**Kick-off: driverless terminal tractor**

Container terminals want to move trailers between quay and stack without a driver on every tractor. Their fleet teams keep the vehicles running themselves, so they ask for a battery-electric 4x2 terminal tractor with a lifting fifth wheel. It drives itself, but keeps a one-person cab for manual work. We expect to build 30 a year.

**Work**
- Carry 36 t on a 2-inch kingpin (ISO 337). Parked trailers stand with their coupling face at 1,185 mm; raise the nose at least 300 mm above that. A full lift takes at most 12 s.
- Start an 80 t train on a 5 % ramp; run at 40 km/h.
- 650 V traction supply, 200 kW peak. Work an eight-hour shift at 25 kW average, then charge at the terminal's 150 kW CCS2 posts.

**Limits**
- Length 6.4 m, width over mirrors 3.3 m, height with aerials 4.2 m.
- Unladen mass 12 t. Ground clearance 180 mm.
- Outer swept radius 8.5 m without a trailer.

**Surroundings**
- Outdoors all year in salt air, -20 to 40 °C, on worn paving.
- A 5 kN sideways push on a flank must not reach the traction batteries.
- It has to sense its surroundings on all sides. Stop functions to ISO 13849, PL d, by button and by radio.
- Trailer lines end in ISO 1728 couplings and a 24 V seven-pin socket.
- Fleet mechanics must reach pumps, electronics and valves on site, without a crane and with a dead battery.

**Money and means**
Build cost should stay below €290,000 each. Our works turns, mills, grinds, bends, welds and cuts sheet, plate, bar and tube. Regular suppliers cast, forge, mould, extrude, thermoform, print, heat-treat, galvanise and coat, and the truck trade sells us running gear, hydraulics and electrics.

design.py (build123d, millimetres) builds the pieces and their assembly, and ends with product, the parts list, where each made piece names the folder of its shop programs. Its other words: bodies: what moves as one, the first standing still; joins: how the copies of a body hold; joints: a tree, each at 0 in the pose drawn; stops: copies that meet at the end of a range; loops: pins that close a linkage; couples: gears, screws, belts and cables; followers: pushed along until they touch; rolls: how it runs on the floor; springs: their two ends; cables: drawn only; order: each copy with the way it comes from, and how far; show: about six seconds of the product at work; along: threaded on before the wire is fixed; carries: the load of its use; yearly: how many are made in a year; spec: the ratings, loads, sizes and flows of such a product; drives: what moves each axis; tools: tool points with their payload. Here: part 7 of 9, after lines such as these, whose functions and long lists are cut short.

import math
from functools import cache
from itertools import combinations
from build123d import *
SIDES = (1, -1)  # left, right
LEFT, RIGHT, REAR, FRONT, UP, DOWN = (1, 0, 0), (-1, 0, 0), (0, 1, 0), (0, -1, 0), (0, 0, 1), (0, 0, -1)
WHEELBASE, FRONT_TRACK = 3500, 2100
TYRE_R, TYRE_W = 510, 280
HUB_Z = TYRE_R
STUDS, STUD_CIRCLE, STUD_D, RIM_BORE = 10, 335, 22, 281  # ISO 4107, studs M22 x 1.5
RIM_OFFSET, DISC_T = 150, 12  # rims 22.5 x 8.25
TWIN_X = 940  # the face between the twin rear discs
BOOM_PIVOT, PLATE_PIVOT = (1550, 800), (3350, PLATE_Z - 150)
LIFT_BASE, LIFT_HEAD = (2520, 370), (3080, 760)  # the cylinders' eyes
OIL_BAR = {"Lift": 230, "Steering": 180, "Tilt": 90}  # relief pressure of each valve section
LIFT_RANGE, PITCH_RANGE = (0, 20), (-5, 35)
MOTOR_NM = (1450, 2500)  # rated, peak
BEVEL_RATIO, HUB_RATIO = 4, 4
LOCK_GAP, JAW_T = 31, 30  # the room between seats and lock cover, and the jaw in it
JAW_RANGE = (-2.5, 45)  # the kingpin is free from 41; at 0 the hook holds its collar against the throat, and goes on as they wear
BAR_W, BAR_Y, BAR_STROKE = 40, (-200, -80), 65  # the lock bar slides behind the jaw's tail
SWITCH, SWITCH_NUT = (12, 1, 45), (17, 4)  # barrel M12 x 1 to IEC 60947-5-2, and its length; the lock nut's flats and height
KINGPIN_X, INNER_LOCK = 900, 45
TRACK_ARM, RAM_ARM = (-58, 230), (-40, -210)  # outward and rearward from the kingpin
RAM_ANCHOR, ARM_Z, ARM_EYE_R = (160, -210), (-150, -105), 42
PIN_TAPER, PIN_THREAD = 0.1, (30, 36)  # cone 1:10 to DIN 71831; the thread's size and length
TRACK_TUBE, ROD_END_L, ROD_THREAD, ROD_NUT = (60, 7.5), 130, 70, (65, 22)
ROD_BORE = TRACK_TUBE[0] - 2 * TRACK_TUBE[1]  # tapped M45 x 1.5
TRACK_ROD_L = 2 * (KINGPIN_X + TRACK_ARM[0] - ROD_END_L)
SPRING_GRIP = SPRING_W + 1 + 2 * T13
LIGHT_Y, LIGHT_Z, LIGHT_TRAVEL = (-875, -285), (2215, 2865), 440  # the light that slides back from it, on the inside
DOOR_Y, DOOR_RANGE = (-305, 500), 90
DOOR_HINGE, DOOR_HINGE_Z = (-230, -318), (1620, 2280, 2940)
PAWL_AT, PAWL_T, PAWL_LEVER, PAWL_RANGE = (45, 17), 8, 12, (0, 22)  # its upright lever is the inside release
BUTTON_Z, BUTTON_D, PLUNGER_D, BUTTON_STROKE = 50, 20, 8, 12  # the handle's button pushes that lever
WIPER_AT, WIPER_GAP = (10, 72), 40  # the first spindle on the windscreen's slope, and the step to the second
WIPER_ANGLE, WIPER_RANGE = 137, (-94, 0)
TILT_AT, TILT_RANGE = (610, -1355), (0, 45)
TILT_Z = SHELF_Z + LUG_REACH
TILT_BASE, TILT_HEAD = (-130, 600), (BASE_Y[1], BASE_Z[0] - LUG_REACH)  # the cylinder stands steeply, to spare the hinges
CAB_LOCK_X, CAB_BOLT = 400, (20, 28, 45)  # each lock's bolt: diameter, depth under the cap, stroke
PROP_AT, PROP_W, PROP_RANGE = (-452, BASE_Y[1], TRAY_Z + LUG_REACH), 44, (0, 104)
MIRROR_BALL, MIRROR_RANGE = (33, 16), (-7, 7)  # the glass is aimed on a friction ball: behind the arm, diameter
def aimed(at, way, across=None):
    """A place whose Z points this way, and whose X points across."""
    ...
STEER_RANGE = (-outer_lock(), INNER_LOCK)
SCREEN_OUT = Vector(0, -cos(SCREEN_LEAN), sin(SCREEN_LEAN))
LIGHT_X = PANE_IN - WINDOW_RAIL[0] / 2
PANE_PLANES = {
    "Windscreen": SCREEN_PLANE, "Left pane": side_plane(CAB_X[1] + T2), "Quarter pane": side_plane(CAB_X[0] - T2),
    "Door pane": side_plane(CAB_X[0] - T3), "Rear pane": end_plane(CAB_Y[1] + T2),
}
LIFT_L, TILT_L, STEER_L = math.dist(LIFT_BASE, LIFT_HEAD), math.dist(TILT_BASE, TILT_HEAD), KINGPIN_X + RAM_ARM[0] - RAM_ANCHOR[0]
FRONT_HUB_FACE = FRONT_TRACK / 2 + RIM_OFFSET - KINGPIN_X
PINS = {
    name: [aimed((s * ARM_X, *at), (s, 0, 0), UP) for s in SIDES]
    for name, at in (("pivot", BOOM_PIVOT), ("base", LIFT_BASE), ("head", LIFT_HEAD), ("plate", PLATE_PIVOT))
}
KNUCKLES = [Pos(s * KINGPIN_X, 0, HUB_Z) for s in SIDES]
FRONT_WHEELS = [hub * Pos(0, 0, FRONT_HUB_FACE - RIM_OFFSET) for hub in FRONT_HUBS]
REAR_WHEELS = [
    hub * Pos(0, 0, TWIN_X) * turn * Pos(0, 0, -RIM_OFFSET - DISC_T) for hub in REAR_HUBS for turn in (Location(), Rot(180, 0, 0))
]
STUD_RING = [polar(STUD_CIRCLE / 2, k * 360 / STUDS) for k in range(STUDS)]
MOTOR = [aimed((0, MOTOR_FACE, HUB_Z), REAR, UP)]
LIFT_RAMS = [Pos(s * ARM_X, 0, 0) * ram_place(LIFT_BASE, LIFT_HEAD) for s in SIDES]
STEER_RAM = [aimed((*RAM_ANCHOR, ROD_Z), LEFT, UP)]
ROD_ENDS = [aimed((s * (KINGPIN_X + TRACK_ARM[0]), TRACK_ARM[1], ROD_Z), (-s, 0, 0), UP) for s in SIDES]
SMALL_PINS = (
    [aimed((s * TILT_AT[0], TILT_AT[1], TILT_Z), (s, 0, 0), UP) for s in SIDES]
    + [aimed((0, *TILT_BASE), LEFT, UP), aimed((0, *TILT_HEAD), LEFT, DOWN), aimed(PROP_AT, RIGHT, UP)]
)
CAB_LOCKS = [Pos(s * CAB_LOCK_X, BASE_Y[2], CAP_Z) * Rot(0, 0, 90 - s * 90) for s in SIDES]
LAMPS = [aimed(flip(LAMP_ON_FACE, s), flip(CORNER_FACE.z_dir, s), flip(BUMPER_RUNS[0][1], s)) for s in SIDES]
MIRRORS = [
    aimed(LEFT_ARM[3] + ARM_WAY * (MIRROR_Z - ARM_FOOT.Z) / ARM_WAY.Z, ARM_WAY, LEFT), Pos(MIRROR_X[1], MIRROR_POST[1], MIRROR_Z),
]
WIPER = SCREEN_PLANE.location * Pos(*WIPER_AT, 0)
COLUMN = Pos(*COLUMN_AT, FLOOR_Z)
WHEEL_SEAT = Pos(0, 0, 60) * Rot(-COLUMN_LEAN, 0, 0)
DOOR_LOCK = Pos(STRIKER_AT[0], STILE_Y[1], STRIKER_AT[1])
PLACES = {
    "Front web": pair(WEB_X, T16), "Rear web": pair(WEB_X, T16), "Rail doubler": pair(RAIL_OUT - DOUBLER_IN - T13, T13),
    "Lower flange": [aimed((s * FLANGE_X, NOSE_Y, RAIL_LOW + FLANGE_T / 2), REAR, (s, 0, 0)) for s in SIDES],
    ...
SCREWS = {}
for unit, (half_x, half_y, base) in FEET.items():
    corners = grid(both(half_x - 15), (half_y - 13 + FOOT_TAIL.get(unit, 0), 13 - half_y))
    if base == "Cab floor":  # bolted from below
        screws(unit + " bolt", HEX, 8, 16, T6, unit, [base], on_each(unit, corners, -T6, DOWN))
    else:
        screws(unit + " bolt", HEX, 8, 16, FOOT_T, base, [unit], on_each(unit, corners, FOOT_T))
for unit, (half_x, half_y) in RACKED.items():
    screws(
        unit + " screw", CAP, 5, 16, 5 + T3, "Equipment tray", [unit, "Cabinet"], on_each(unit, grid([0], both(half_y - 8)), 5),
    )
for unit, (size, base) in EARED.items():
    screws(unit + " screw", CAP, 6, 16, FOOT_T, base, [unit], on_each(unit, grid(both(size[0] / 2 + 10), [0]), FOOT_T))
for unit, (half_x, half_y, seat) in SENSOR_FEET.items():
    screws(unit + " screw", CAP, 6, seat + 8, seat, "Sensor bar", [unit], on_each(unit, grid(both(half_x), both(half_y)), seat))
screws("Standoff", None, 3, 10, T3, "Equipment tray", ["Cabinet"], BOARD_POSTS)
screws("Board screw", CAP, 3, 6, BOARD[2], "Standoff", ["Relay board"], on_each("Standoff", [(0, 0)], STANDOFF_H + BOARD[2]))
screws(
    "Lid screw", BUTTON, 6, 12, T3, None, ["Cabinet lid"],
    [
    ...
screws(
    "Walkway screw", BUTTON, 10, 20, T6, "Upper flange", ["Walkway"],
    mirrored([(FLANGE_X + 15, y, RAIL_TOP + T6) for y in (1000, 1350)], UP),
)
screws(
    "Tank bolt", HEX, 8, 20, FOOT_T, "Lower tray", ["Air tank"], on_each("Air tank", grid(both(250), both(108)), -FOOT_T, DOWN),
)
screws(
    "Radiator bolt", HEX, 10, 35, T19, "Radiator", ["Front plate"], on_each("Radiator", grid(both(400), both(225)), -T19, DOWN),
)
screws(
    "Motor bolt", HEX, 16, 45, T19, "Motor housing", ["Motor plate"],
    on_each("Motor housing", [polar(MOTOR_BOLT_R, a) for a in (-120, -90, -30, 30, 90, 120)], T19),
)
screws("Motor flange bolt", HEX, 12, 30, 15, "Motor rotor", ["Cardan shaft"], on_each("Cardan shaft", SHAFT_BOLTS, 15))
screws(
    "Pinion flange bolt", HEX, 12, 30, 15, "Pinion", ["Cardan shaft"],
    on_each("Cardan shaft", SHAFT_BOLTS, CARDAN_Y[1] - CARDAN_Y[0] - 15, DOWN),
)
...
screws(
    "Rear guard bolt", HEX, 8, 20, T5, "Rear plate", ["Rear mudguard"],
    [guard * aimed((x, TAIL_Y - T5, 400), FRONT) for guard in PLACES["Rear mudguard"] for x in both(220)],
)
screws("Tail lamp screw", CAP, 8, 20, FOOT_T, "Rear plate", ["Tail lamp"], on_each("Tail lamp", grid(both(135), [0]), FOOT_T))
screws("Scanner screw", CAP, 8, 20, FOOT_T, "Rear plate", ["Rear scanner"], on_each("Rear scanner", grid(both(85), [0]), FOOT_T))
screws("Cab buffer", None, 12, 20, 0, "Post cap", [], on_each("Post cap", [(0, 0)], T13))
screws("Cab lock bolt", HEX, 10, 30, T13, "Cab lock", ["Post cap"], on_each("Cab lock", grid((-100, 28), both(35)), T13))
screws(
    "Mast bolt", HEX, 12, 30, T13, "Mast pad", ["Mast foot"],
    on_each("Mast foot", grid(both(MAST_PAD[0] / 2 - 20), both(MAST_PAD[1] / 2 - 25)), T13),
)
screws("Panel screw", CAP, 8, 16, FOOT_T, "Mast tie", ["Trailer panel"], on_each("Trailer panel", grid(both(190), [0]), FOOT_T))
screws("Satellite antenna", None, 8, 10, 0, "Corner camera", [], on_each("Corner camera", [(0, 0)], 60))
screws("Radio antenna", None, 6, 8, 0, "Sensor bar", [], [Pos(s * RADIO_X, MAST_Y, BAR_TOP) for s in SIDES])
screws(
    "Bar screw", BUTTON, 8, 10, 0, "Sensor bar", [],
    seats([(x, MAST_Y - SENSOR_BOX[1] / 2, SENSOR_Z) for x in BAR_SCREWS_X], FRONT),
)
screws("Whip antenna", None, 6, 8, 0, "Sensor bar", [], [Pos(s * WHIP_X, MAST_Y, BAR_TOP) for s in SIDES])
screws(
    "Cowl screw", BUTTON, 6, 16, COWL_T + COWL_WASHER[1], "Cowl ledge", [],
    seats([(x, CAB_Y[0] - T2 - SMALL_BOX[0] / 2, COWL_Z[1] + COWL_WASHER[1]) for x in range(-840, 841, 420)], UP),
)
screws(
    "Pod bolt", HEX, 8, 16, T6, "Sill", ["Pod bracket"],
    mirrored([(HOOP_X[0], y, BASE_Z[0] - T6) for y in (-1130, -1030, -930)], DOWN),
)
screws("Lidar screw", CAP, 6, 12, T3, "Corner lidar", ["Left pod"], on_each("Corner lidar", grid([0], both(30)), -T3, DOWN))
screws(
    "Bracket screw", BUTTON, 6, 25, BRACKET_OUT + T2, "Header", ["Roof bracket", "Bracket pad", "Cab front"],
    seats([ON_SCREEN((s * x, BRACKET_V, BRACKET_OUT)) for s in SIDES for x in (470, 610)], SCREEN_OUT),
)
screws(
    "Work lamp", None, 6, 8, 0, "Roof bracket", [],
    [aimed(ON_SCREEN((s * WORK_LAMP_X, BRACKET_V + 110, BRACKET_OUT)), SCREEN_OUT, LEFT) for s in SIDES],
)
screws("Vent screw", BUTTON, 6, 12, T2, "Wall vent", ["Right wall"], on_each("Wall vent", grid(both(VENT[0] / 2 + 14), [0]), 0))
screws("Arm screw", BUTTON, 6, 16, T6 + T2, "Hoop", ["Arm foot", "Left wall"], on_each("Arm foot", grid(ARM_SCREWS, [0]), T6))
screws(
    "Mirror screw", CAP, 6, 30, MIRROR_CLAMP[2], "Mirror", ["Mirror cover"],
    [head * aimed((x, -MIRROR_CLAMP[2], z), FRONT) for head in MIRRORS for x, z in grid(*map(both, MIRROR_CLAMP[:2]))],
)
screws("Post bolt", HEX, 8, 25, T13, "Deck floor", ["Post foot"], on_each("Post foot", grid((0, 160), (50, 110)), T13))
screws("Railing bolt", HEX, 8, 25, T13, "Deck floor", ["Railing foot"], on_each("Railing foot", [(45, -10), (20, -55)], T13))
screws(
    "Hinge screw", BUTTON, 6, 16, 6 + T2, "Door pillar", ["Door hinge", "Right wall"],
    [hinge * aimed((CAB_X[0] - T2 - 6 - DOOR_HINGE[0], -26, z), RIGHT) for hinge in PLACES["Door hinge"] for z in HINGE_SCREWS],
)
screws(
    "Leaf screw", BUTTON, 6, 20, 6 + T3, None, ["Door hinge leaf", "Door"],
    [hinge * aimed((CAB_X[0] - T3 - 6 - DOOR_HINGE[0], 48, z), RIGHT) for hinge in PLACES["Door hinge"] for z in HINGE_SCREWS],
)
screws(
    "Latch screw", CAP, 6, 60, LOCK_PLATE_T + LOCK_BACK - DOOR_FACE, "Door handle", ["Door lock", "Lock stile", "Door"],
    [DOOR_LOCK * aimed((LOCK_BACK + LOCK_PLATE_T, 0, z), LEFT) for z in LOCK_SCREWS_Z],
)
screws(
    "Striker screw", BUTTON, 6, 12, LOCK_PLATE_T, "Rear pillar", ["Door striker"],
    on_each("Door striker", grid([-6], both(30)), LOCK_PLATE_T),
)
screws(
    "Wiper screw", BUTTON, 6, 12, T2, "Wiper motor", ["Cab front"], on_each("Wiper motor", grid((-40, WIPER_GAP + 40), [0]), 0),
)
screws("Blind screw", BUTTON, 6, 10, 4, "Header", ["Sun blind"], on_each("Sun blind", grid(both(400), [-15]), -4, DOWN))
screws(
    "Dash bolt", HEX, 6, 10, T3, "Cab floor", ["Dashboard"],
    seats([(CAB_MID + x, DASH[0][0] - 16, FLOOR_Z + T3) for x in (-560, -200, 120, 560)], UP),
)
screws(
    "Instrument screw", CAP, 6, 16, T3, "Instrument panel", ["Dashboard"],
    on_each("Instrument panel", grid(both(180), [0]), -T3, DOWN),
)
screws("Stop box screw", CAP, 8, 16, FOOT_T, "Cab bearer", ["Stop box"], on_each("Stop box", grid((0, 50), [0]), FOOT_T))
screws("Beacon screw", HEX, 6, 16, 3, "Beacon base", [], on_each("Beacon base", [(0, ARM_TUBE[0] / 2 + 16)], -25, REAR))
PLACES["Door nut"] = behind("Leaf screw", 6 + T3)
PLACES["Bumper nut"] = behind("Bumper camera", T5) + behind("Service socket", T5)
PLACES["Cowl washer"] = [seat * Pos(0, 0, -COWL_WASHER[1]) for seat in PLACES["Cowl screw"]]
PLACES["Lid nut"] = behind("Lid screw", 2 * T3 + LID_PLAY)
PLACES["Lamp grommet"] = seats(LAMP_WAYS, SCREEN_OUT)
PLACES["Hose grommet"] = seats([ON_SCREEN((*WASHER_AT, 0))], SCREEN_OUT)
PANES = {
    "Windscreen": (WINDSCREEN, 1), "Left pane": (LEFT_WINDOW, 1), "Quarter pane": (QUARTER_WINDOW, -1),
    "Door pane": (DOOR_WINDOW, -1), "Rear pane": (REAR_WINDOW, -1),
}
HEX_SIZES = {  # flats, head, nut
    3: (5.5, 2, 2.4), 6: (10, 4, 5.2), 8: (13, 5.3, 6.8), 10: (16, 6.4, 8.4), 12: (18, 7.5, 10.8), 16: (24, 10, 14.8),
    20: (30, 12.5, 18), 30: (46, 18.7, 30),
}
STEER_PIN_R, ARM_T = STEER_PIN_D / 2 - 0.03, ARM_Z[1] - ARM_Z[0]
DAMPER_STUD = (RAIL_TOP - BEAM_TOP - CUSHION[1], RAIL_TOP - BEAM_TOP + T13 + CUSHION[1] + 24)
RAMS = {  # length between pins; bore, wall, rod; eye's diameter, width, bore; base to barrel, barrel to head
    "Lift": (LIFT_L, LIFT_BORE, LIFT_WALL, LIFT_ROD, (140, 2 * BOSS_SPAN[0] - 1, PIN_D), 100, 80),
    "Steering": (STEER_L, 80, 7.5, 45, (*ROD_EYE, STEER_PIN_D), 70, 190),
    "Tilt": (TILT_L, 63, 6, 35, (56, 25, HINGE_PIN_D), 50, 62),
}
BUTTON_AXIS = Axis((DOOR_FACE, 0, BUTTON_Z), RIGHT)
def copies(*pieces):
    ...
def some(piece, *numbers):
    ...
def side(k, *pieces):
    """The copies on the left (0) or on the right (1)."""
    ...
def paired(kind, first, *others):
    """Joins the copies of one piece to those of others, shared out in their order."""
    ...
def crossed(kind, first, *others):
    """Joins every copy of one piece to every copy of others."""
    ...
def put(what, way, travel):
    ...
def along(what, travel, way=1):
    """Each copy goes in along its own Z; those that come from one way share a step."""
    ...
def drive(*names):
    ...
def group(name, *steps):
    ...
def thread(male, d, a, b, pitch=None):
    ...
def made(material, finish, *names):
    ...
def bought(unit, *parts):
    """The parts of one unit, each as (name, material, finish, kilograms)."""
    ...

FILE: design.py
OWN_THREADS = {
    "Front hub": [thread(True, STUD_D, (*p, FRONT_HUB_FACE), (*p, FRONT_HUB_FACE + DISC_T + 34), 1.5) for p in STUD_RING],
    "Rear hub": [thread(True, STUD_D, (*p, TWIN_X), (*p, TWIN_X + DISC_T + 34), 1.5) for p in STUD_RING],
    "Wheel nut": [thread(False, STUD_D, (0, 0, 0), (0, 0, 27), 1.5)],
    "Damper": [thread(True, 16, (0, 0, DAMPER_STUD[1] - 26), (0, 0, DAMPER_STUD[1]))],
    "Spring eye bolt": [thread(True, 20, (0, 0, -SPRING_GRIP), (0, 0, -SPRING_GRIP - 32))],
    "Steering pin": [thread(True, PIN_THREAD[0], (0, 0, 2 - ARM_T), (0, 0, -ARM_T - PIN_THREAD[1]), 1.5)],
    "Steering nut": [thread(False, PIN_THREAD[0], (0, 0, 0), (0, 0, HEX_SIZES[PIN_THREAD[0]][2]), 1.5)],
    "Rod end": [thread(True, ROD_BORE, (0, 0, 85), (0, 0, ROD_END_L + ROD_THREAD), 1.5)],
    "Rod nut": [thread(False, ROD_BORE, (0, 0, 0), (0, 0, ROD_NUT[1]), 1.5)],
    "Track rod": [thread(False, ROD_BORE, (0, 0, z), (0, 0, abs(z - ROD_THREAD - 15)), 1.5) for z in (0, TRACK_ROD_L)],
    "Dash stop": [thread(True, 22, (0, 0, 0), (0, 0, -45), 1.5)], "Stop nut": [thread(False, 22, (0, 0, 0), (0, 0, 6), 1.5)],
    "Plate switch": [thread(True, SWITCH[0], (0, 0, 0), (0, 0, SWITCH[2]), SWITCH[1])],
    "Switch nut": [thread(False, SWITCH[0], (0, 0, 0), (0, 0, SWITCH_NUT[1]), SWITCH[1])],
    "Release rod": [thread(True, 12, (0, BAR_Y[0], LOCK_GAP / 2), (0, BAR_Y[0] + 20, LOCK_GAP / 2))],
}
S355, S235, DC01, ALLOY = "structural steel S355", "mild steel S235", "steel DC01", "alloy steel 42CrMo4"
ZINC, BLUE, YELLOW = "zinc steel", "#1aa3e8 paint", "#f2c114 paint"
BLACK, GREY, DARK = "#17181a paint", "#c9ccd0 paint", "#33363b paint"
PLASTIC, RUBBER, ALUMINIUM = "black plastic", "black rubber", "aluminium"

PIECES = {
    **made(
        S355, ZINC, "Front web", "Rear web", "Pack bracket", "Step stringer", "Bumper arm", "Bumper shelf", "Spring hanger",
        "Damper bracket", "Post cap", "Frame lug", "Front plate", "Beam hanger", "Motor plate", "Rear plate", "Cylinder lug",
        "Tow face", "Mast pad", "Pivot lug", "Tow jaw", "Equipment tray", "Lower tray", "Lower flange", "Upper flange", "Ramp",
        "Cross member", "Cross beam", "Cab post", "Tilt lug", "Mudguard arm", "Keeper", "Lock cover",
        "Jaw stop", "Pivot eye", "Frame boss", "Rear gusset", "Drawbar plate", "Cable duct", "Cab prop", "Rail doubler",
    ),
    **made(S235, ZINC, "Stair", "Walkway", "Flap strip", "Hinge guard"),
    **made(DC01, ZINC, "Pack shim"),
    **made(
        S355, DARK, "Boom cheek", "Boom deck", "Trunnion lug", "Boom tie", "Lock guide", "Spring plate", "Skid plate",
        "Boom belly", "Trunnion eye", "Boom boss",
    ),
    **made(
        S235, YELLOW, "Bumper centre", "Pack guard", "Bumper left", "Bumper right", "Bumper tab", "Left pod", "Right pod",
        "Pod bracket",
    ),
    **made(S355, YELLOW, "Railing foot", "Railing post", "Railing stub", "Railing", "Guard end", "Guard rail"),
    **made(S235, DARK, "Front mudguard", "Front lip", "Rear mudguard", "Rear lip"),
    **made(
        S235, BLACK, "Apron", "Roof bracket", "Arm foot", "Post gusset", "Mirror post", "Left mirror arm", "Right mirror arm",
        "Beacon stalk", "Arm gusset", "Bracket pad",
    ),
    **made(
        S235, BLUE, "Cab floor", "Door", "Header", "Rear pillar", "Door pillar", "Skirt rail", "Cowl ledge", "Door stile", "Hoop",
        "Door rail", "Threshold", "Lock stile",
    ),
    **made(S355, BLUE, "Deck floor", "Cab lug", "Hinge arm", "Sill", "Cab bearer", "Deck bearer", "Cab striker", "Prop bar"),
    **made(DC01, BLUE, "Cab front", "Cab roof", "Left wall", "Right wall", "Rear wall", "Skirt", "Deck front"),
    **made(S355, BLACK, "Post foot"),
    **made(DC01, DARK, "Dashboard"),
    **made(DC01, GREY, "Cabinet", "Cabinet lid"),
    **made(S355, GREY, "Mast foot", "Bar cap", "Mast haunch", "Mast post", "Mast leg", "Mast tie", "Sensor bar"),
    **made("aluminium 5052-H32", ALUMINIUM, "Pack cover"),
    **made("aluminium 6063-T6", "black anodised aluminium", "Window rail", "Window pull"),
    **made("rubber EPDM", RUBBER, "Mud flap", "Window buffer"),
    **made("foam", RUBBER, "Lid gasket"),
    **made("acetal (POM)", PLASTIC, "Horn pad"),
    **made("spring steel", ZINC, "Jaw spring"),
    **made("ASA", "#1aa3e8 plastic", "Cowl", "Roof cap"),
    **made("phosphor bronze", "bronze", "Bush"),
    **made(ALLOY, "steel", "Boom pin"),
    **made(ALLOY, ZINC, "Tow pin", "Hinge pin"),
    **made(ALLOY, "blackened steel", "Jaw pin", "Jaw", "Lock bar"),
    **made("cast steel", BLACK, "Fifth wheel"),
    **made("FR4", "green", "Relay board"),
    **{name: {"bought": f"{s['standard']} M{s['d']}x{s['length']}"} for name, s in SCREWS.items() if s["standard"]},
    **{
        name: {"bought": f"ISO7040 M{d}"}
        for name, d in (("Spring nut", 20), ("Damper nut", 16), ("Bumper nut", 8), ("Door nut", 6))
    },
    "Lid nut": {"bought": "CLINCH M6"},
    **bought("grease nipple M6, DIN 71412 A", ("Grease nipple", "steel", ZINC, 0.003)),
    **bought("spring anchor 10 x 40, M8", ("Jaw post", "steel", ZINC, 0.02)),
    **bought("spring anchor 10 x 20, M8", ("Cover post", "steel", ZINC, 0.015)),
    **bought("all-metal lock nut M30 x 1.5, DIN 980 V, class 10", ("Steering nut", "steel", ZINC, 0.26)),
    **bought("centre-grooved pin 12 x 120, ISO 8742", ("Tow handle", "steel", "steel", 0.11)),
    **bought("flanged compression limiter for M8, 12 x 12.7", ("Pad sleeve", "stainless steel", "steel", 0.01)),
    **bought("sealing washer 6.4 x 25, EPDM faced", ("Cowl washer", "stainless steel", "steel", 0.006)),
    **bought("flanged wheel nut M22 x 1.5, DIN 74361", ("Wheel nut", "steel", ZINC, 0.14)),
    "Circlip": {
        "bought": "shaft circlip DIN 471 25 x 1.2, groove 23.9 x 1.3", "material": "spring steel", "finish": "blackened steel",
        "grams": 1.8, "flexible": True,
    },
    **bought("steering ball stud 40, cone 1:10, M30 x 1.5, 41Cr4 tempered", ("Steering pin", "steel", "blackened steel", 1.1)),
    **bought("hexagon standoff M3 x 12, male and female", ("Standoff", "brass", "brass", 0.003)),
    **bought("membrane grommet for a 30 mm hole, IP67", ("Grommet", "rubber", RUBBER, 0.006)),
    **bought("ribbed tube plug 60", ("Post plug", "LDPE", PLASTIC, 0.02)),
    **bought("sleeve grommet 90 long for an 11 mm hole", ("Lamp grommet", "rubber EPDM", RUBBER, 0.006)),
    **bought("grommet for a 9 mm hole", ("Hose grommet", "rubber EPDM", RUBBER, 0.001)),
    **bought("edge grommet for a 64 mm hole", ("Edge grommet", "rubber", RUBBER, 0.02)),
    **bought("slit three-cable grommet for a 64 mm hole, IP65", ("Floor grommet", "rubber EPDM", RUBBER, 0.05)),
    **bought("self-lubricating bronze bush 25 x 32 x 25, ISO 4379, E6 and s6", ("Hinge bush", "bronze", "bronze", 0.065)),
    **bought("elastic polyurethane adhesive, bead 3 high", ("Roof bead", "polyurethane rubber", "#1aa3e8 plastic", 0.2)),
    **{
        name: entry
        for pane, kg in zip(PANES, (0.5, 0.5, 0.35, 0.35, 0.5))
        for name, entry in bought(
            f"polyurethane direct-glazing adhesive, bead 3 high: {pane.lower()}", (pane + " seal", "polyurethane rubber", RUBBER, kg),
        ).items()
    },
    **bought("flocked window weather strip, EPDM bulb profile 10 x 4.2", ("Hatch seal", "rubber EPDM", RUBBER, 0.08)),
    **bought("door weather strip, EPDM bulb profile 10 x 30", ("Door seal", "rubber EPDM", RUBBER, 0.9)),
    **bought(
        "the steer axle's track rod, tube 60 x 7.5, sealed ends with right-hand and left-hand M45 x 1.5 and lock nuts",
        ("Track rod", "steel", DARK, 13.8), ("Rod end", "steel", DARK, 3.3), ("Rod nut", "steel", ZINC, 0.35),
    ),
    **bought(
        "steer wheel 22.5 x 8.25 with tyre 280/80 R22.5", ("Front tyre", "rubber NR", RUBBER, 62),
        ("Front rim", "steel", DARK, 42),
    ),
    **bought(
        "drive wheel 22.5 x 8.25 with tyre 280/80 R22.5", ("Rear tyre", "rubber NR", RUBBER, 62), ("Rear rim", "steel", GREY, 42),
    ),
    **bought(
        "rear drive axle 41 t, bevel gearbox 4:1, planetary hubs 4:1, drum brakes", ("Axle housing", "cast steel", DARK, 390),
        ("Pinion", "steel", "steel", 22), ("Crown wheel", "steel", "steel", 48), ("Half shaft", "steel", "steel", 17),
        ("Ring gear", "steel", "steel", 12), ("Planet", "steel", "steel", 1.6), ("Rear hub", "ductile iron", DARK, 66),
        ("Hub seal", "steel and NBR", PLASTIC, 0.4), ("Rear cone", "bearing steel", "steel", 6.5),
        ("Rear cup", "bearing steel", "steel", 2.7), ("Rear drum", "cast iron", DARK, 46), ("Rear shoes", "steel", "steel", 26),
        ("Spring brake", "steel", BLACK, 9),
    ),
    **bought(
        "front steer axle 11 t with drum brakes, lock stops and a two-channel angle sensor",
        ("Axle beam", "forged steel", DARK, 110),
        ("Left knuckle", "forged steel", DARK, 50), ("Right knuckle", "forged steel", DARK, 50), ("Kingpin", "steel", "steel", 4),
        ("Kingpin bush", "bronze", "bronze", 0.4), ("Thrust bearing", "bearing steel", "steel", 0.6),
        ("Angle sensor", "PBT", PLASTIC, 0.3), ("Front hub", "ductile iron", BLACK, 38),
        ("Front cone", "bearing steel", "steel", 1.1), ("Front cup", "bearing steel", "steel", 0.5),
        ("Front drum", "cast iron", DARK, 42), ("Front shoes", "steel", "steel", 22),
    ),
    **bought(
        "parabolic leaf spring 5.5 t with bronze bushes and its shackle", ("Leaf spring", "steel", DARK, 45),
        ("Shackle", "steel", DARK, 1.8), ("Shackle pin", "steel", "steel", 0.27), ("Spring bush", "bronze", "bronze", 0.19),
        ("Shackle bush", "bronze", "bronze", 0.12),
    ),
    **bought(
        "spring pin 25 x 96, ground, knurled under its head, M20, with grease nipple", ("Spring eye bolt", "steel", ZINC, 0.55),
    ),
    **bought("bump stop 70 x 30, M12 stud", ("Bump stop", "steel and rubber", BLACK, 0.25)),
    **bought("telescopic damper, rubber-bushed eye on an M16 foot, M16 stem", ("Damper", "steel", BLACK, 5)),
    **bought("damper stem cushion 56 x 22 with its steel cup", ("Damper cushion", "steel and rubber", BLACK, 0.1)),
    **bought(
        "cab lock with a single-acting hydraulic cylinder, spring shut, and a locked switch 24 V",
        ("Cab lock", "steel", ZINC, 4.5), ("Cab bolt", "steel", "steel", 0.27),
    ),
    **bought(
        "hydraulic cylinder 160/90 x 360 with load-holding valve, 315 bar, spherical eyes", ("Lift barrel", "steel", DARK, 58),
        ("Lift rod", "steel", "chrome", 36),
    ),
    **bought(
        "hydraulic steering cylinder 80/45 x 280, 250 bar, ball joint ends", ("Steering barrel", "steel", DARK, 11),
        ("Steering rod", "steel", "chrome", 7),
    ),
    **bought(
        "hydraulic cab tilt cylinder 63/35 x 605, 250 bar, load-holding valves", ("Tilt barrel", "steel", DARK, 9),
        ("Tilt rod", "steel", "chrome", 6),
    ),
    **bought(
        "flat air cylinder 45 x 80, spring extended, 8 bar", ("Release barrel", "aluminium", ALUMINIUM, 0.7),
        ("Release rod", "steel", "chrome", 0.4),
    ),
    **bought(
        "liquid-cooled traction motor 650 V, 200 kW peak, 2500 Nm, with resolver", ("Motor housing", "aluminium", ALUMINIUM, 62),
        ("Motor stator", "copper and steel", "copper", 118), ("Motor rotor", "steel", "steel", 125),
        ("Motor bearing", "bearing steel", "steel", 1.7), ("Resolver", "aluminium", BLACK, 1.5),
    ),
    **bought("cardan shaft, 150 cross-serrated flanges, 725 long", ("Cardan shaft", "steel", DARK, 38)),
    **bought(
        "LFP traction battery 650 V 155 kWh with BMS, contactors, fuse and thermistors",
        ("Battery case", "aluminium", ALUMINIUM, 185), ("Cell module", "lithium iron phosphate cells", "#2c5fa8 plastic", 108),
        ("Cold plate", "aluminium", ALUMINIUM, 22), ("Battery controller", "aluminium", "#e8701a plastic", 14),
    ),

    **bought("traction inverter 650 V 400 A, two-channel safe torque off", ("Inverter", "aluminium", ALUMINIUM, 32)),
    **bought(
        "high-voltage distribution box 800 V 500 A with contactors, precharge, fuses and insulation monitor",
        ("Power box", "aluminium", ALUMINIUM, 26),
    ),
    **bought("DC/DC converter 650 V to 24 V, 3 kW", ("Converter", "aluminium", ALUMINIUM, 9)),
    **bought(
        "lead-acid battery 12 V 110 Ah in its hold-down box, with a 150 A terminal fuse",
        ("Buffer battery", "PP and lead", PLASTIC, 33),
    ),
    **bought("CCS2 charge inlet 150 kW with its charge controller", ("Charge inlet", "PA6", "#b8261c plastic", 4)),
    **bought("electric hydraulic power pack 650 V 30 kW, 250 bar, tank and filter", ("Hydraulic pack", "steel", DARK, 125)),
    **bought(
        "proportional valve block 24 V for lift, steering and cab tilt, with relief, priority and stop valves and a hand pump",
        ("Valve block", "steel", ZINC, 22),
    ),
    **bought("electric air compressor 650 V 4 kW with dryer, 10 bar", ("Compressor", "aluminium", ALUMINIUM, 46)),
    **bought(
        "electronic brake modulator 24 V, two circuits, with park, trailer and coupling valves",
        ("Brake modulator", "aluminium", BLACK, 5),
    ),
    **bought("four-circuit protection valve, 10 bar", ("Protection valve", "aluminium", ALUMINIUM, 1.1)),
    **bought("air tank 20 l, 12 bar", ("Air tank", "steel", BLACK, 10)),
    **bought(
        "two-circuit thermal module: radiator 20 kW, 650 V chiller 8 kW and heater 7 kW, two pumps and two fans 24 V 900 W",
        ("Radiator", "aluminium", BLACK, 80),
    ),
    **bought("liquid-cooled driving computer 24 V 250 W", ("Driving computer", "aluminium", DARK, 6)),
    **bought(
        "gigabit Ethernet switch with 5G router 24 V 30 W, eight ports with fused 24 V feeds",
        ("Network switch", "aluminium", GREY, 1.5),
    ),
    **bought(
        "by-wire safety controller 24 V, PL d, with fused distribution", ("Safety controller", "PA6", "#f2c114 plastic", 1.2),
    ),
    **bought("radio stop receiver 24 V, PL d, two channels", ("Stop receiver", "PA6", "#f2c114 plastic", 0.3)),
    **bought(
        "inductive proximity switch 24 V, M12 x 1 x 45, flush, range 4 mm", ("Plate switch", "stainless steel", "steel", 0.03),
    ),
    **bought("sensor lock nut M12 x 1, 17 across flats", ("Switch nut", "stainless steel", "steel", 0.004)),
    **bought("safety-rated inclination sensor 24 V", ("Height sensor", "PBT", PLASTIC, 0.2)),
    **bought("rubber buffer 75 x 50, M12 stud", ("Cab buffer", "steel and rubber", BLACK, 0.45)),
    **bought(
        "LED headlamp with indicator 24 V 40 W, brass inserts", ("Lamp housing", "PC-ABS", PLASTIC, 1.2),
        ("Headlamp", "PC", "chrome", 0.1), ("Indicator", "PC", "#f06a12 plastic", 0.05),
    ),
    **bought("LED tail lamp 24 V 10 W", ("Tail lamp", "PC", "#c0281e plastic", 0.7)),
    **bought("LED work lamp 24 V 20 W", ("Work lamp", "aluminium", "#6a6e76 paint", 0.5)),
    **bought(
        "LED beacon 24 V 15 W, pipe mount", ("Beacon base", "PA6", PLASTIC, 0.3), ("Beacon lens", "PC", "#e2540f plastic", 0.15),
    ),
    **bought("360 degree lidar 24 V 20 W, Ethernet", ("Corner lidar", "aluminium", BLACK, 1.1)),
    **bought("hemispherical lidar 24 V 12 W on its stem", ("Bar lidar", "aluminium", DARK, 1.1)),
    **bought("rear lidar and radar unit 24 V 20 W, Ethernet", ("Rear scanner", "aluminium", BLACK, 1.8)),
    **bought("corner camera head 24 V 5 W", ("Corner camera", "aluminium", BLACK, 0.7)),
    **bought("forward camera 24 V 4 W on its stem", ("Top camera", "aluminium", BLACK, 0.6)),
    **bought("near-field camera 24 V 3 W, Ethernet", ("Bumper camera", "aluminium", GREY, 0.2)),
    **bought("service socket with cap", ("Service socket", "PA6", "#e8701a plastic", 0.2)),
    **bought("RTK satellite antenna", ("Satellite antenna", "ASA", "white plastic", 0.4)),
    **bought("5G and WLAN antenna", ("Radio antenna", "ASA", "grey plastic", 0.3)),
    **bought("UHF whip antenna for the radio stop", ("Whip antenna", "stainless steel", GREY, 0.1)),
    **bought("sensor network hub 24 V 15 W", ("Sensor hub", "aluminium", BLACK, 1.6)),
    **bought("trailer connection panel, ISO 1728 couplings and seven-pin socket", ("Trailer panel", "aluminium", BLACK, 2.5)),
    **bought(
        "emergency stop station, 40 mm head, 2 NC", ("Stop box", "PC", "#f2b014 plastic", 0.5),
        ("Stop button", "PA6", "#c0281e plastic", 0.04),
    ),
    **bought(
        "emergency stop button 22 mm, 40 mm head, 2 NC, with its fixing ring", ("Dash stop", "PA6", "#c0281e plastic", 0.07),
        ("Stop nut", "PA6", "grey plastic", 0.002),
    ),
    **bought("CAN input and output module 24 V, fused outputs", ("Chassis node", "PBT", PLASTIC, 0.7)),
    **bought("cab fuse and CAN module 24 V", ("Cab node", "PBT", PLASTIC, 0.7)),
    **bought(
        "truck mirror head with brass inserts, its convex glass on a friction ball", ("Mirror", "PA6-GF30", PLASTIC, 0.9),
        ("Mirror glass", "glass", "chrome", 0.6),
    ),
    **bought("the mirror head's clamp cover, for 20 mm tube", ("Mirror cover", "PA6-GF30", PLASTIC, 0.6)),
    **{
        name: entry
        for pane, kg in (
            ("Windscreen", 18), ("Left pane", 14), ("Sliding light", 4), ("Quarter pane", 7), ("Door pane", 9), ("Rear pane", 18),
        )
        for name, entry in bought(f"safety glass 5 mm, cut to shape: {pane.lower()}", (pane, "glass", "clear", kg)).items()
    },
    **bought(
        "forged cab door hinge, 12 mm pin, with a hold-open detent and a stop at 90 degrees", ("Door hinge", "steel", BLUE, 0.75),
        ("Door hinge leaf", "steel", BLUE, 0.6),
    ),
    **bought(
        "cab door slam lock, spring-loaded pawl with inside release", ("Door lock", "steel", ZINC, 0.75),
        ("Door pawl", "steel", ZINC, 0.2),
    ),
    **bought("the slam lock's striker, 10 mm pin", ("Door striker", "steel", ZINC, 0.14)),
    **bought(
        "cab door handle with spring-loaded push button", ("Door handle", "zinc alloy", BLACK, 0.6),
        ("Door button", "zinc alloy", "chrome", 0.1),
    ),
    **bought(
        "wiper gear motor 24 V 60 W with two spindles", ("Wiper motor", "aluminium", BLACK, 2),
        ("Wiper spindle", "steel", "steel", 0.1),
    ),
    **bought("pantograph wiper arms with a 700 blade", ("Wiper arm", "steel", BLACK, 0.3), ("Wiper blade", "steel", BLACK, 0.3)),
    **bought("cab air outlet grille 150 x 36, brass inserts", ("Wall vent", "PC-ABS", PLASTIC, 0.1)),
    **bought("screen washer bottle 3 l with its pump 24 V", ("Washer bottle", "PP", "white plastic", 0.5)),
    **bought("sun blind", ("Sun blind", "PC", "dark grey plastic", 1.6)),
    **bought("air-suspended driver's seat", ("Seat", "steel and fabric", "dark grey plastic", 45)),
    **bought("armrest console with lift joystick 24 V", ("Joystick console", "steel", GREY, 12)),
    **bought("accelerator 24 V and two-circuit foot brake valve", ("Pedals", "steel", BLACK, 4)),
    **bought("cab heat exchanger on the coolant circuit, blower 24 V 300 W", ("Cab heater", "PP", PLASTIC, 14)),
    **bought(
        "steering column with hydrostatic unit and wheel", ("Steering column", "steel", BLACK, 14),
        ("Steering wheel", "steel and PU", PLASTIC, 2.5),
    ),
    **bought(
        "instrument panel with display, mode key switch and reset button 24 V",
        ("Instrument panel", "PC-ABS", "grey plastic", 2),
    ),
}


def pinned(*k):
    """These of the boom's pins, with their keepers and bolts."""
    return some("Boom pin", *k) + some("Keeper", *k) + some("Keeper bolt", *[n for i in k for n in (2 * i - 1, 2 * i)])


SIDE_NAMES = ("left", "right")
CAB_WELDMENT = [
    "Sill", "Cab bearer", "Deck bearer", "Hoop", "Rear pillar", "Door pillar", "Header", "Cab floor", "Deck floor", "Cab front",
    "Cab roof", "Left wall", "Right wall", "Rear wall", "Skirt", "Skirt rail", "Deck front", "Apron", "Cowl ledge", "Hinge arm",
    "Cab lug", "Cab striker", "Threshold", "Prop bar",
]
CAB_UNITS = ["Seat", "Joystick console", "Pedals", "Cab heater", "Steering column"]
CAB_TRIM = [
    "Cowl", "Cowl screw", "Roof cap", "Roof bead",
    *[pane + ending for pane in PANES if pane != "Door pane" for ending in ("", " seal")],
    "Door hinge", "Hinge screw", "Left pod", "Right pod", "Pod bracket", "Pod bolt", "Corner lidar", "Lidar screw",
    "Roof bracket", "Bracket screw", "Work lamp", "Left mirror arm", "Right mirror arm", "Beacon stalk", "Beacon base",
    "Beacon lens", "Beacon screw", "Arm foot", "Arm screw", "Mirror", "Mirror cover", "Mirror screw",
    "Mirror post", "Post foot", "Post gusset", "Post plug", "Post bolt", "Railing", "Railing post", "Railing foot",
    "Railing bolt", "Wiper motor", "Wiper screw", "Sun blind", "Blind screw", *CAB_UNITS, *[unit + " bolt" for unit in CAB_UNITS],
    "Dashboard", "Dash bolt", "Instrument panel", "Instrument screw", "Dash stop", "Stop nut", "Stop box", "Stop button",
    "Stop box screw", "Cab node", "Cab node screw", "Cowl washer", "Hinge bush", "Door seal", "Arm gusset", "Washer bottle",
    "Washer bottle screw", "Floor grommet", "Lamp grommet", "Hose grommet", "Wall vent", "Vent screw",
    "Bracket pad", "Railing stub", "Hatch seal", "Window rail", "Window buffer", "Door striker", "Striker screw",
]
BODIES = {
    "chassis": [],
    "boom": copies("Boom cheek", "Boom deck", "Boom belly", "Boom tie", "Boom boss", "Height sensor", "Height sensor screw")
    + pinned(1, 2, 5, 6, 7, 8),
    "fifth wheel": copies(
        "Fifth wheel", "Trunnion lug", "Trunnion eye", "Jaw pin", "Jaw stop", "Lock cover", "Lock guide", "Lock bolt",
        "Release barrel", "Plate switch", "Switch nut", "Cover post", "Jaw spring",
    ) + some("Bush", 3, 4) + some("Grease nipple", 3, 4),
    "jaw": copies("Jaw", "Jaw post"), "lock bar": copies("Lock bar", "Release rod"),
    "drive line": copies("Motor rotor", "Cardan shaft", "Pinion", "Motor flange bolt", "Pinion flange bolt"),
    "differential": copies("Crown wheel"),
    "track rod": copies("Track rod", "Rod end", "Rod nut"), "steering barrel": copies("Steering barrel"),
    "steering rod": copies("Steering rod"),
    "cab": copies(*CAB_WELDMENT, *CAB_TRIM) + some("Hinge pin", 4) + some("Circlip", 4), "tilt barrel": copies("Tilt barrel"),
    "tilt rod": copies("Tilt rod"), "cab prop": copies("Cab prop"),
    "door": copies(
        "Door", "Door stile", "Door pane", "Door pane seal", "Door hinge leaf", "Leaf screw", "Door lock", "Latch screw",
        "Door nut", "Door rail", "Lock stile", "Door handle",
    ),
    "door pawl": copies("Door pawl"), "door button": copies("Door button"),
    "sliding light": copies("Sliding light", "Window pull"), "steering wheel": copies("Steering wheel"),
    "wiper arm": side(0, "Wiper spindle", "Wiper arm"), "idler arm": side(1, "Wiper spindle", "Wiper arm"),
    "wiper blade": copies("Wiper blade"),
}
for k, name in enumerate(SIDE_NAMES):
    nuts = copies("Wheel nut")
    BODIES |= {
        f"{name} knuckle": copies(f"{name.title()} knuckle") + side(k, "Kingpin bush", "Front cone", "Front shoes")
        + [copy for piece in ("Steering pin", "Steering nut") for copy in some(piece, *([2] if k else [1, 3]))]
        + ([] if k else copies("Angle sensor")),
        f"{name} front wheel": side(k, "Front hub", "Front cup", "Front drum", "Front rim", "Front tyre")
        + nuts[k * STUDS:(k + 1) * STUDS],
        f"{name} rear wheel": side(k, "Rear hub", "Hub seal", "Planet", "Rear cup", "Rear drum", "Rear rim", "Rear tyre")
        + nuts[(k + 2) * STUDS:(k + 3) * STUDS],
        f"{name} half shaft": side(k, "Half shaft"), f"{name} lift barrel": side(k, "Lift barrel"),
        f"{name} lift rod": side(k, "Lift rod"), f"{name} cab bolt": side(k, "Cab bolt"),
        f"{name} mirror glass": side(k, "Mirror glass"),
    }


def hinge(name, on, moves, at, axis, span=None, **words):
    return {
        "name": name, "type": "hinge", "on": on, "moves": moves, "at": list(at), "axis": list(axis),
        **({"range": list(span)} if span else {}), **words,
    }


def slide(name, on, moves, place, span=None, **words):
    return {
        "name": name, "type": "slide", "on": on, "moves": moves, "at": list(place.position), "axis": list(Plane(place).z_dir),
        **({"range": list(span)} if span else {}), **words,
    }


def loop(a, b, at, axis):
    return {"between": [a, b], "at": list(at), "axis": list(axis)}


UNLOCKED = {f"{name} cab lock": CAB_BOLT[2] for name in SIDE_NAMES}
# The front springs and the cab's buffers are drawn under load and do not travel
JOINTS = [
    hinge("steer", "chassis", "left knuckle", KNUCKLES[0].position, UP, STEER_RANGE),
    hinge("right knuckle", "chassis", "right knuckle", KNUCKLES[1].position, UP),
    hinge("track rod", "left knuckle", "track rod", ROD_ENDS[0].position, UP),
    hinge("steering barrel", "chassis", "steering barrel", STEER_RAM[0].position, UP),
    slide("steering rod", "steering barrel", "steering rod", STEER_RAM[0]),
    hinge("lift", "chassis", "boom", (0, *BOOM_PIVOT), LEFT, LIFT_RANGE),
    hinge(
        "plate pitch", "boom", "fifth wheel", (0, *PLATE_PIVOT), RIGHT, PITCH_RANGE, after={"lift": LIFT_RANGE[1]},
        holds_by="load",
    ),
    slide("lock", "fifth wheel", "lock bar", aimed(PLACES["Lock bar"][0].position, FRONT), (0, BAR_STROKE)),
    hinge("jaw", "fifth wheel", "jaw", PLACES["Jaw pin"][0].position, DOWN, JAW_RANGE, after={"lock": BAR_STROKE}),
    hinge("traction", "chassis", "differential", (0, WHEELBASE, HUB_Z), LEFT),
    hinge("motor", "chassis", "drive line", MOTOR[0].position, REAR),
    hinge("cab tilt", "chassis", "cab", (0, TILT_AT[1], TILT_Z), LEFT, TILT_RANGE, after=UNLOCKED),
    hinge(
        "cab prop", "chassis", "cab prop", SMALL_PINS[4].position, LEFT, PROP_RANGE,
        after={**UNLOCKED, "cab tilt": TILT_RANGE[1]}, holds_by="hand",
    ),
    hinge("tilt barrel", "chassis", "tilt barrel", (0, *TILT_BASE), LEFT),
    slide("tilt rod", "tilt barrel", "tilt rod", PLACES["Tilt rod"][0]),
    hinge(
        "door", "cab", "door", (*DOOR_HINGE, DOOR_HINGE_Z[0]), UP, (0, DOOR_RANGE), after={"door button": BUTTON_STROKE},
        holds_by=["Door hinge-1", "Door hinge leaf-1"],
    ),
    slide("door button", "door", "door button", DOOR_LOCK * aimed(BUTTON_AXIS.position, LEFT), (0, BUTTON_STROKE), holds_by="hand"),
    hinge("door pawl", "door", "door pawl", DOOR_LOCK.position + (PAWL_AT[0], 0, PAWL_AT[1]), REAR, PAWL_RANGE),
    slide(
        "window", "cab", "sliding light", aimed((LIGHT_X, LIGHT_Y[1], LIGHT_Z[0]), REAR), (0, LIGHT_TRAVEL),
        holds_by=["Hatch seal-1", "Sliding light-1"],
    ),
    # The wheel steers through oil, so no couple ties it to the knuckles
    hinge("steering wheel", "cab", "steering wheel", (COLUMN * WHEEL_SEAT).position, Plane(WHEEL_SEAT).z_dir, holds_by="hand"),
    hinge("wiper", "cab", "wiper arm", WIPER.position, SCREEN_OUT, WIPER_RANGE),
    hinge("idler arm", "cab", "idler arm", PLACES["Wiper spindle"][1].position, SCREEN_OUT),
    hinge("wiper blade", "wiper arm", "wiper blade", PLACES["Wiper blade"][0].position, SCREEN_OUT),
]
LOOPS = [
    loop("track rod", "right knuckle", ROD_ENDS[1].position, UP),
    loop("steering rod", "left knuckle", (STEER_RAM[0] * Pos(0, 0, STEER_L)).position, UP),
    loop("tilt rod", "cab", (0, *TILT_HEAD), LEFT),
    loop("wiper blade", "idler arm", (PLACES["Wiper blade"][0] * Pos(WIPER_GAP, 0, 0)).position, SCREEN_OUT),
]
COUPLES = [{
    "follows": "motor", "drive": "traction", "ratio": BEVEL_RATIO, "between": ["Pinion-1", "Crown wheel-1"], "unit": True,
}]
TURN_PER_MM = math.degrees(HUB_RATIO / TYRE_R)  # of the crown wheel; 40 km/h is 5000 degrees a second


def ram_force(name, pulling=False):
    """Newtons of a cylinder at its relief pressure."""
    _, bore, _, rod, *_ = RAMS[name]
    return math.pi / 4 * (bore**2 - pulling * rod**2) * OIL_BAR[name] / 10


def lever(pivot, base, head):
    """Metres from a pivot to a cylinder's line."""
    return (Vector(pivot) - Vector(base)).cross((Vector(head) - Vector(base)).normalized()).length / 1000


# Each torque is the least of its range: boom and cab down, wheels at full lock
LIFT_NM = round(2 * ram_force("Lift") * lever(BOOM_PIVOT, LIFT_BASE, LIFT_HEAD), -3)
TILT_NM = round(ram_force("Tilt") * lever((TILT_AT[1], TILT_Z), TILT_BASE, TILT_HEAD), -2)
FULL_LOCK = Vector(KINGPIN_X, 0) + Vector(RAM_ARM).rotate(Axis.Z, STEER_RANGE[0])
STEER_NM = round(ram_force("Steering", pulling=True) * lever((KINGPIN_X, 0), RAM_ANCHOR, FULL_LOCK), -2)
# The brake of a cylinder is its closed valve, that of the traction drive the axle's spring brakes
DRIVES = [
    {
        "joint": "traction", "by": ["Motor stator-1", "Motor rotor-1"], "rated": MOTOR_NM[0] * BEVEL_RATIO,
        "peak": MOTOR_NM[1] * BEVEL_RATIO, "speed": 5000, "brake": True,
    },
    {
        "joint": "steer", "by": ["Steering barrel-1", "Steering rod-1"], "rated": 0.9 * STEER_NM, "peak": 0.95 * STEER_NM,
        "speed": 20, "brake": True,
    },
    {
        "joint": "lift", "by": ["Lift barrel-1", "Lift rod-1"], "rated": 0.9 * LIFT_NM, "peak": 0.95 * LIFT_NM, "speed": 2,
        "brake": True,
    },
    {"joint": "lock", "by": ["Release barrel-1", "Release rod-1"], "rated": 600, "peak": 900, "speed": 65},
    {
        "joint": "cab tilt", "by": ["Tilt barrel-1", "Tilt rod-1"], "rated": 0.9 * TILT_NM, "peak": 0.95 * TILT_NM, "speed": 2,
        "brake": True,
    },
    {"joint": "wiper", "by": ["Wiper motor-1", "Wiper spindle-1"], "rated": 10, "peak": 30, "speed": 140},
]
# The differential turns as in straight running, and the planets go round with their hub without spinning
for k, name in enumerate(SIDE_NAMES):
    JOINTS += [
        hinge(f"{name} front wheel", f"{name} knuckle", f"{name} front wheel", FRONT_WHEELS[k].position, LEFT),
        hinge(f"{name} rear wheel", "chassis", f"{name} rear wheel", REAR_WHEELS[2 * k].position, LEFT),
        hinge(f"{name} half shaft", "chassis", f"{name} half shaft", REAR_WHEELS[2 * k].position, LEFT),
        hinge(f"{name} lift barrel", "chassis", f"{name} lift barrel", LIFT_RAMS[k].position, LEFT),
        slide(f"{name} lift rod", f"{name} lift barrel", f"{name} lift rod", LIFT_RAMS[k]),
        slide(
            f"{name} cab lock", "chassis", f"{name} cab bolt", CAB_LOCKS[k] * aimed((0, 0, -CAB_BOLT[1]), RIGHT),
            (0, CAB_BOLT[2]),
        ),
        {
            "name": f"{name} mirror", "type": "ball", "on": "cab", "moves": f"{name} mirror glass",
            "at": list((MIRRORS[k] * Pos(0, MIRROR_BALL[0], 0)).position), "axis": list(Plane(MIRRORS[k]).y_dir),
            "range": {"tilt": list(MIRROR_RANGE), "lean": list(MIRROR_RANGE), "turn": [-1, 1]},
            "holds_by": side(k, "Mirror", "Mirror glass"),
        },
    ]
    DRIVES.append({
        "joint": f"{name} cab lock", "by": [f"Cab lock-{k + 1}", f"Cab bolt-{k + 1}"], "rated": 1500, "peak": 3000, "speed": 45,
    })
    LOOPS.append(loop(f"{name} lift rod", "boom", PINS["head"][k].position, LEFT))
    COUPLES += [
        {
            "follows": f"{name} half shaft", "drive": "traction", "ratio": 1, "between": [f"Half shaft-{k + 1}", "Crown wheel-1"],
            "unit": True,
        },
        {
            "follows": f"{name} rear wheel", "drive": f"{name} half shaft", "ratio": 1 / HUB_RATIO,
            "between": [f"Planet-{3 * k + 1}", f"Half shaft-{k + 1}"], "unit": True,
        },
    ]

# All welds are MAG fillet or butt welds; panes, seals, lenses and the roof cap are primed and bonded
JOINS = [
    *paired("weld", "Front web", "Lower flange", "Upper flange", "Rear web", "Step stringer", "Bumper arm"),
    *paired("weld", "Rear web", "Lower flange", "Upper flange", "Ramp", "Pack bracket", "Mudguard arm"),
    *paired("weld", "Rail doubler", "Lower flange", "Upper flange"),
    *crossed("weld", "Front web", some("Cross member", 1, 2, 4), "Front plate"),
    *crossed("weld", "Rear web", some("Cross member", 3), some("Cross beam", 1), "Rear plate"),
    *paired("weld", "Lower flange", "Beam hanger", "Spring hanger", "Lower tray", "Rear gusset", "Rear plate"),
    *crossed("weld", "Rear gusset", "Rear plate", "Drawbar plate"), ["Drawbar plate-1", "Rear plate-1", "weld"],
    *crossed("weld", "Cable duct", some("Stair", 1), some("Pack bracket", 1)),
    *paired("press", "Edge grommet", ["Stair-1", "Rear web-1"]), *paired("weld", "Hinge guard", some("Frame lug", 1, 2, 3, 4)),
    *paired("weld", "Pack guard", "Guard end", "Guard rail"), ["Tow handle-1", "Tow pin-1", "press"],
    *crossed("weld", some("Cross beam", 2), "Beam hanger", "Cylinder lug", "Motor plate"),
    *crossed("weld", "Motor plate", "Beam hanger"),
    *paired("weld", "Cylinder lug", "Frame boss"), *paired("weld", "Pivot lug", some("Cross beam", 1), "Pivot eye"),
    *paired("weld", "Upper flange", "Damper bracket", "Equipment tray", "Cab post", "Mast pad"),
    *paired("weld", "Cab post", "Post cap"),
    *paired("weld", "Stair", "Step stringer", some("Pack bracket", 1, 3)),
    *crossed("weld", "Bumper shelf", "Front plate", "Bumper arm", some("Frame lug", 1, 2, 3, 4)),
    *crossed("weld", "Equipment tray", some("Frame lug", 5, 6)), *crossed("weld", "Tow jaw", "Front plate", "Tow face"),
    ["Tow pin-1", "Tow jaw-2", "rests"],
    *crossed("weld", "Boom cheek", "Boom deck", "Boom belly"), *crossed("weld", "Boom tie", some("Boom cheek", 2, 4)),
    *[[boss, f"Boom cheek-{k // 6 * 2 + k % 2 + 1}", "weld"] for k, boss in enumerate(copies("Boom boss"))],
    *crossed("weld", "Tilt lug", some("Cross member", 4)), *crossed("weld", "Lock guide", "Fifth wheel"),
    *crossed("press", "Lid nut", "Cabinet"), ["Lid gasket-1", "Cabinet lid-1", "glue"],
    *paired("weld", "Trunnion lug", "Fifth wheel", "Trunnion eye"), *paired("press", "Bush", copies("Pivot eye", "Trunnion eye")),
    *paired("weld", "Bumper tab", copies("Bumper left", "Bumper right")),
    *paired("weld", "Pod bracket", copies("Left pod", "Right pod")),
    *paired("weld", "Front mudguard", "Front lip"), *paired("weld", "Rear mudguard", "Rear lip"),
    *paired("weld", copies("Mast post", "Mast leg"), "Mast foot", "Mast tie", "Sensor bar", "Mast haunch"),
    *crossed("weld", "Sensor bar", "Bar cap", "Mast haunch"),
    *crossed("weld", "Cab bearer", some("Sill", 1, 2), "Cab floor"),
    *crossed("weld", "Cab floor", some("Sill", 1, 2), "Hoop", "Rear pillar", "Door pillar", "Threshold", "Left wall", "Right wall"),
    ["Cab front-1", "Cab bearer-1", "weld"], ["Rear wall-1", "Cab bearer-3", "weld"], ["Floor grommet-1", "Cab floor-1", "press"],
    *crossed("weld", "Deck bearer", some("Sill", 2, 3), "Deck floor"),
    *paired("weld", some("Sill", 1, 2), "Hoop", "Rear pillar"),
    *paired("weld", "Hoop", "Rear pillar", "Cab front", "Cab roof", copies("Left wall", "Right wall")),
    *crossed("weld", "Header", "Hoop"),
    *crossed("weld", "Door pillar", some("Sill", 2), some("Hoop", 2), "Right wall"), *crossed("weld", "Rear wall", "Rear pillar"),
    *crossed("weld", "Skirt", some("Sill", 3), "Skirt rail"),
    *crossed("weld", "Deck front", some("Deck bearer", 1), "Cowl ledge"), ["Cowl ledge-1", "Cab front-1", "weld"],
    *crossed("weld", "Apron", some("Cab bearer", 1), some("Deck bearer", 1)),
    *paired("weld", "Hinge arm", ["Cab bearer-1", "Deck bearer-1"]), *crossed("weld", "Prop bar", some("Cab lug", 3, 4)),
    *paired("weld", "Cab lug", ["Cab bearer-2", "Deck bearer-2"]),
    *paired("weld", "Cab striker", ["Cab bearer-3", "Deck bearer-3"]), *paired("press", "Hinge bush", "Hinge arm"),
    *crossed("weld", "Door", "Door stile", "Lock stile", "Door rail"), *crossed("weld", "Door rail", "Door stile", "Lock stile"),
    *crossed("glue", "Left pane", "Window rail", "Hatch seal"), *crossed("glue", "Window buffer", some("Window rail", 1)),
    ["Window pull-1", "Sliding light-1", "glue"],
    *crossed("weld", "Threshold", some("Sill", 2), "Door pillar", some("Rear pillar", 2)),
    *crossed("glue", "Door seal", "Threshold", "Door pillar", some("Rear pillar", 2)),
    *paired("weld", "Arm gusset", copies("Arm foot", "Mirror post"), copies("Left mirror arm", "Right mirror arm")),
    *crossed("weld", "Left mirror arm", some("Roof bracket", 1), "Arm foot"), ["Beacon stalk-1", "Roof bracket-2", "weld"],
    *crossed("weld", "Mirror post", "Post foot", "Post gusset", "Right mirror arm"), ["Post gusset-1", "Post foot-1", "weld"],
    ["Post plug-1", "Mirror post-1", "press"],
    *paired("weld", "Railing foot", copies("Railing", "Railing post")), *crossed("weld", "Railing post", "Railing", "Railing stub"),
    *paired("clamp", copies("Left mirror arm", "Right mirror arm"), "Mirror", "Mirror cover"),
    *crossed("glue", "Roof bead", "Roof cap", "Cab roof"), *paired("press", "Lamp grommet", "Roof bracket"),
    ["Hose grommet-1", "Cab front-1", "press"],
    *[
        [f"{pane} seal-1", other + "-1", "glue"]
        for pane, wall in zip(PANES, ("Cab front", "Left wall", "Right wall", "Door", "Rear wall")) for other in (pane, wall)
    ],
    # each nut draws its stud's cone tight into the arm
    *paired("press", "Steering pin", ["Left knuckle-1", "Right knuckle-1", "Left knuckle-1", "Axle beam-1"]),
    *paired("press", "Wiper arm", "Wiper spindle"),  # a splined cone with its nut
    ["Beacon lens-1", "Beacon base-1", "glue"], *paired("glue", "Lamp housing", "Headlamp", "Indicator"),
]

REAR_AXLE = [
    "Axle housing", "Pinion", "Crown wheel", "Half shaft", "Ring gear", "Planet", "Rear hub", "Hub seal", "Rear cone", "Rear cup",
    "Rear drum", "Rear shoes", "Spring brake",
]
FRONT_AXLE = [
    "Axle beam", "Left knuckle", "Right knuckle", "Kingpin", "Kingpin bush", "Thrust bearing", "Angle sensor", "Front hub",
    "Front cone", "Front cup", "Front drum", "Front shoes",
]
LEAF_SPRING = ["Leaf spring", "Shackle", "Shackle pin", "Spring bush", "Shackle bush"]


def first(*names):
    return [{"put": [name if "-" in name else name + "-1" for name in names]}]


def led(names, *moves):
    """Comes in by several straight moves, which are given from its place outward."""
    return [{"put": names, "path": [list(move) for move in moves]}]


def pin_up(*k):
    return along(some("Boom pin", *k), 300) + put(some("Keeper", *k), UP, 30) + drive(pinned(*k)[2 * len(k):])


def glaze(pane, unit=None):
    """Lays the bead, and sets the pane, or the group that it belongs to, on it."""
    return [{"put": [pane + " seal-1"], "in_place": "poured"}] + put(unit or pane, PANE_PLANES[pane].z_dir * PANES[pane][1], 50)


def bossed(plate, boss, numbers, way):
    """A plate gets its bosses on the bench, then goes in."""
    return group(plate.lower(), first(plate), along(some(boss, *numbers), 100)) + put("@" + plate.lower(), way, 100)


def through_door(unit, rearward, *with_it, lift=45):
    return (
        led(copies(unit, *with_it), (0, 0, lift), (0, rearward, 0), (-PLACES[unit][0].position.X - 600, 0, 0))
        + drive(unit + " bolt")
    )

def mudguard(end, k):
    name = f"{SIDE_NAMES[k]} {end.lower()} mudguard"
    return (
        group(name, first(f"{end} mudguard-{k + 1}"), put(side(k, f"{end} lip"), (SIDES[k], 0, 0), 30)) + put("@" + name, UP, 300)
    )


def pack_guard(k):
    name, inward = f"{SIDE_NAMES[k]} pack guard", (-SIDES[k], 0, 0)
    return (
        group(name, first(f"Pack guard-{k + 1}"), put(side(k, "Guard end"), inward, 50), put(side(k, "Guard rail"), inward, 50))
        + put("@" + name, (SIDES[k], 0, 0), 60)
    )


def bumper_corner(k):
    name, s = SIDE_NAMES[k], SIDES[k]
    lamp = put(side(k, "Lamp housing", "Headlamp", "Indicator"), -Plane(LAMPS[k]).z_dir, 40) + drive(side(k, "Lamp screw"))
    return (
        group(f"{name} bumper", first(f"Bumper {name}"), put(side(k, "Bumper tab"), (-s, 0, 0), 50), lamp)
        + put(f"@{name} bumper", (s, -1, 0), 300)
    )
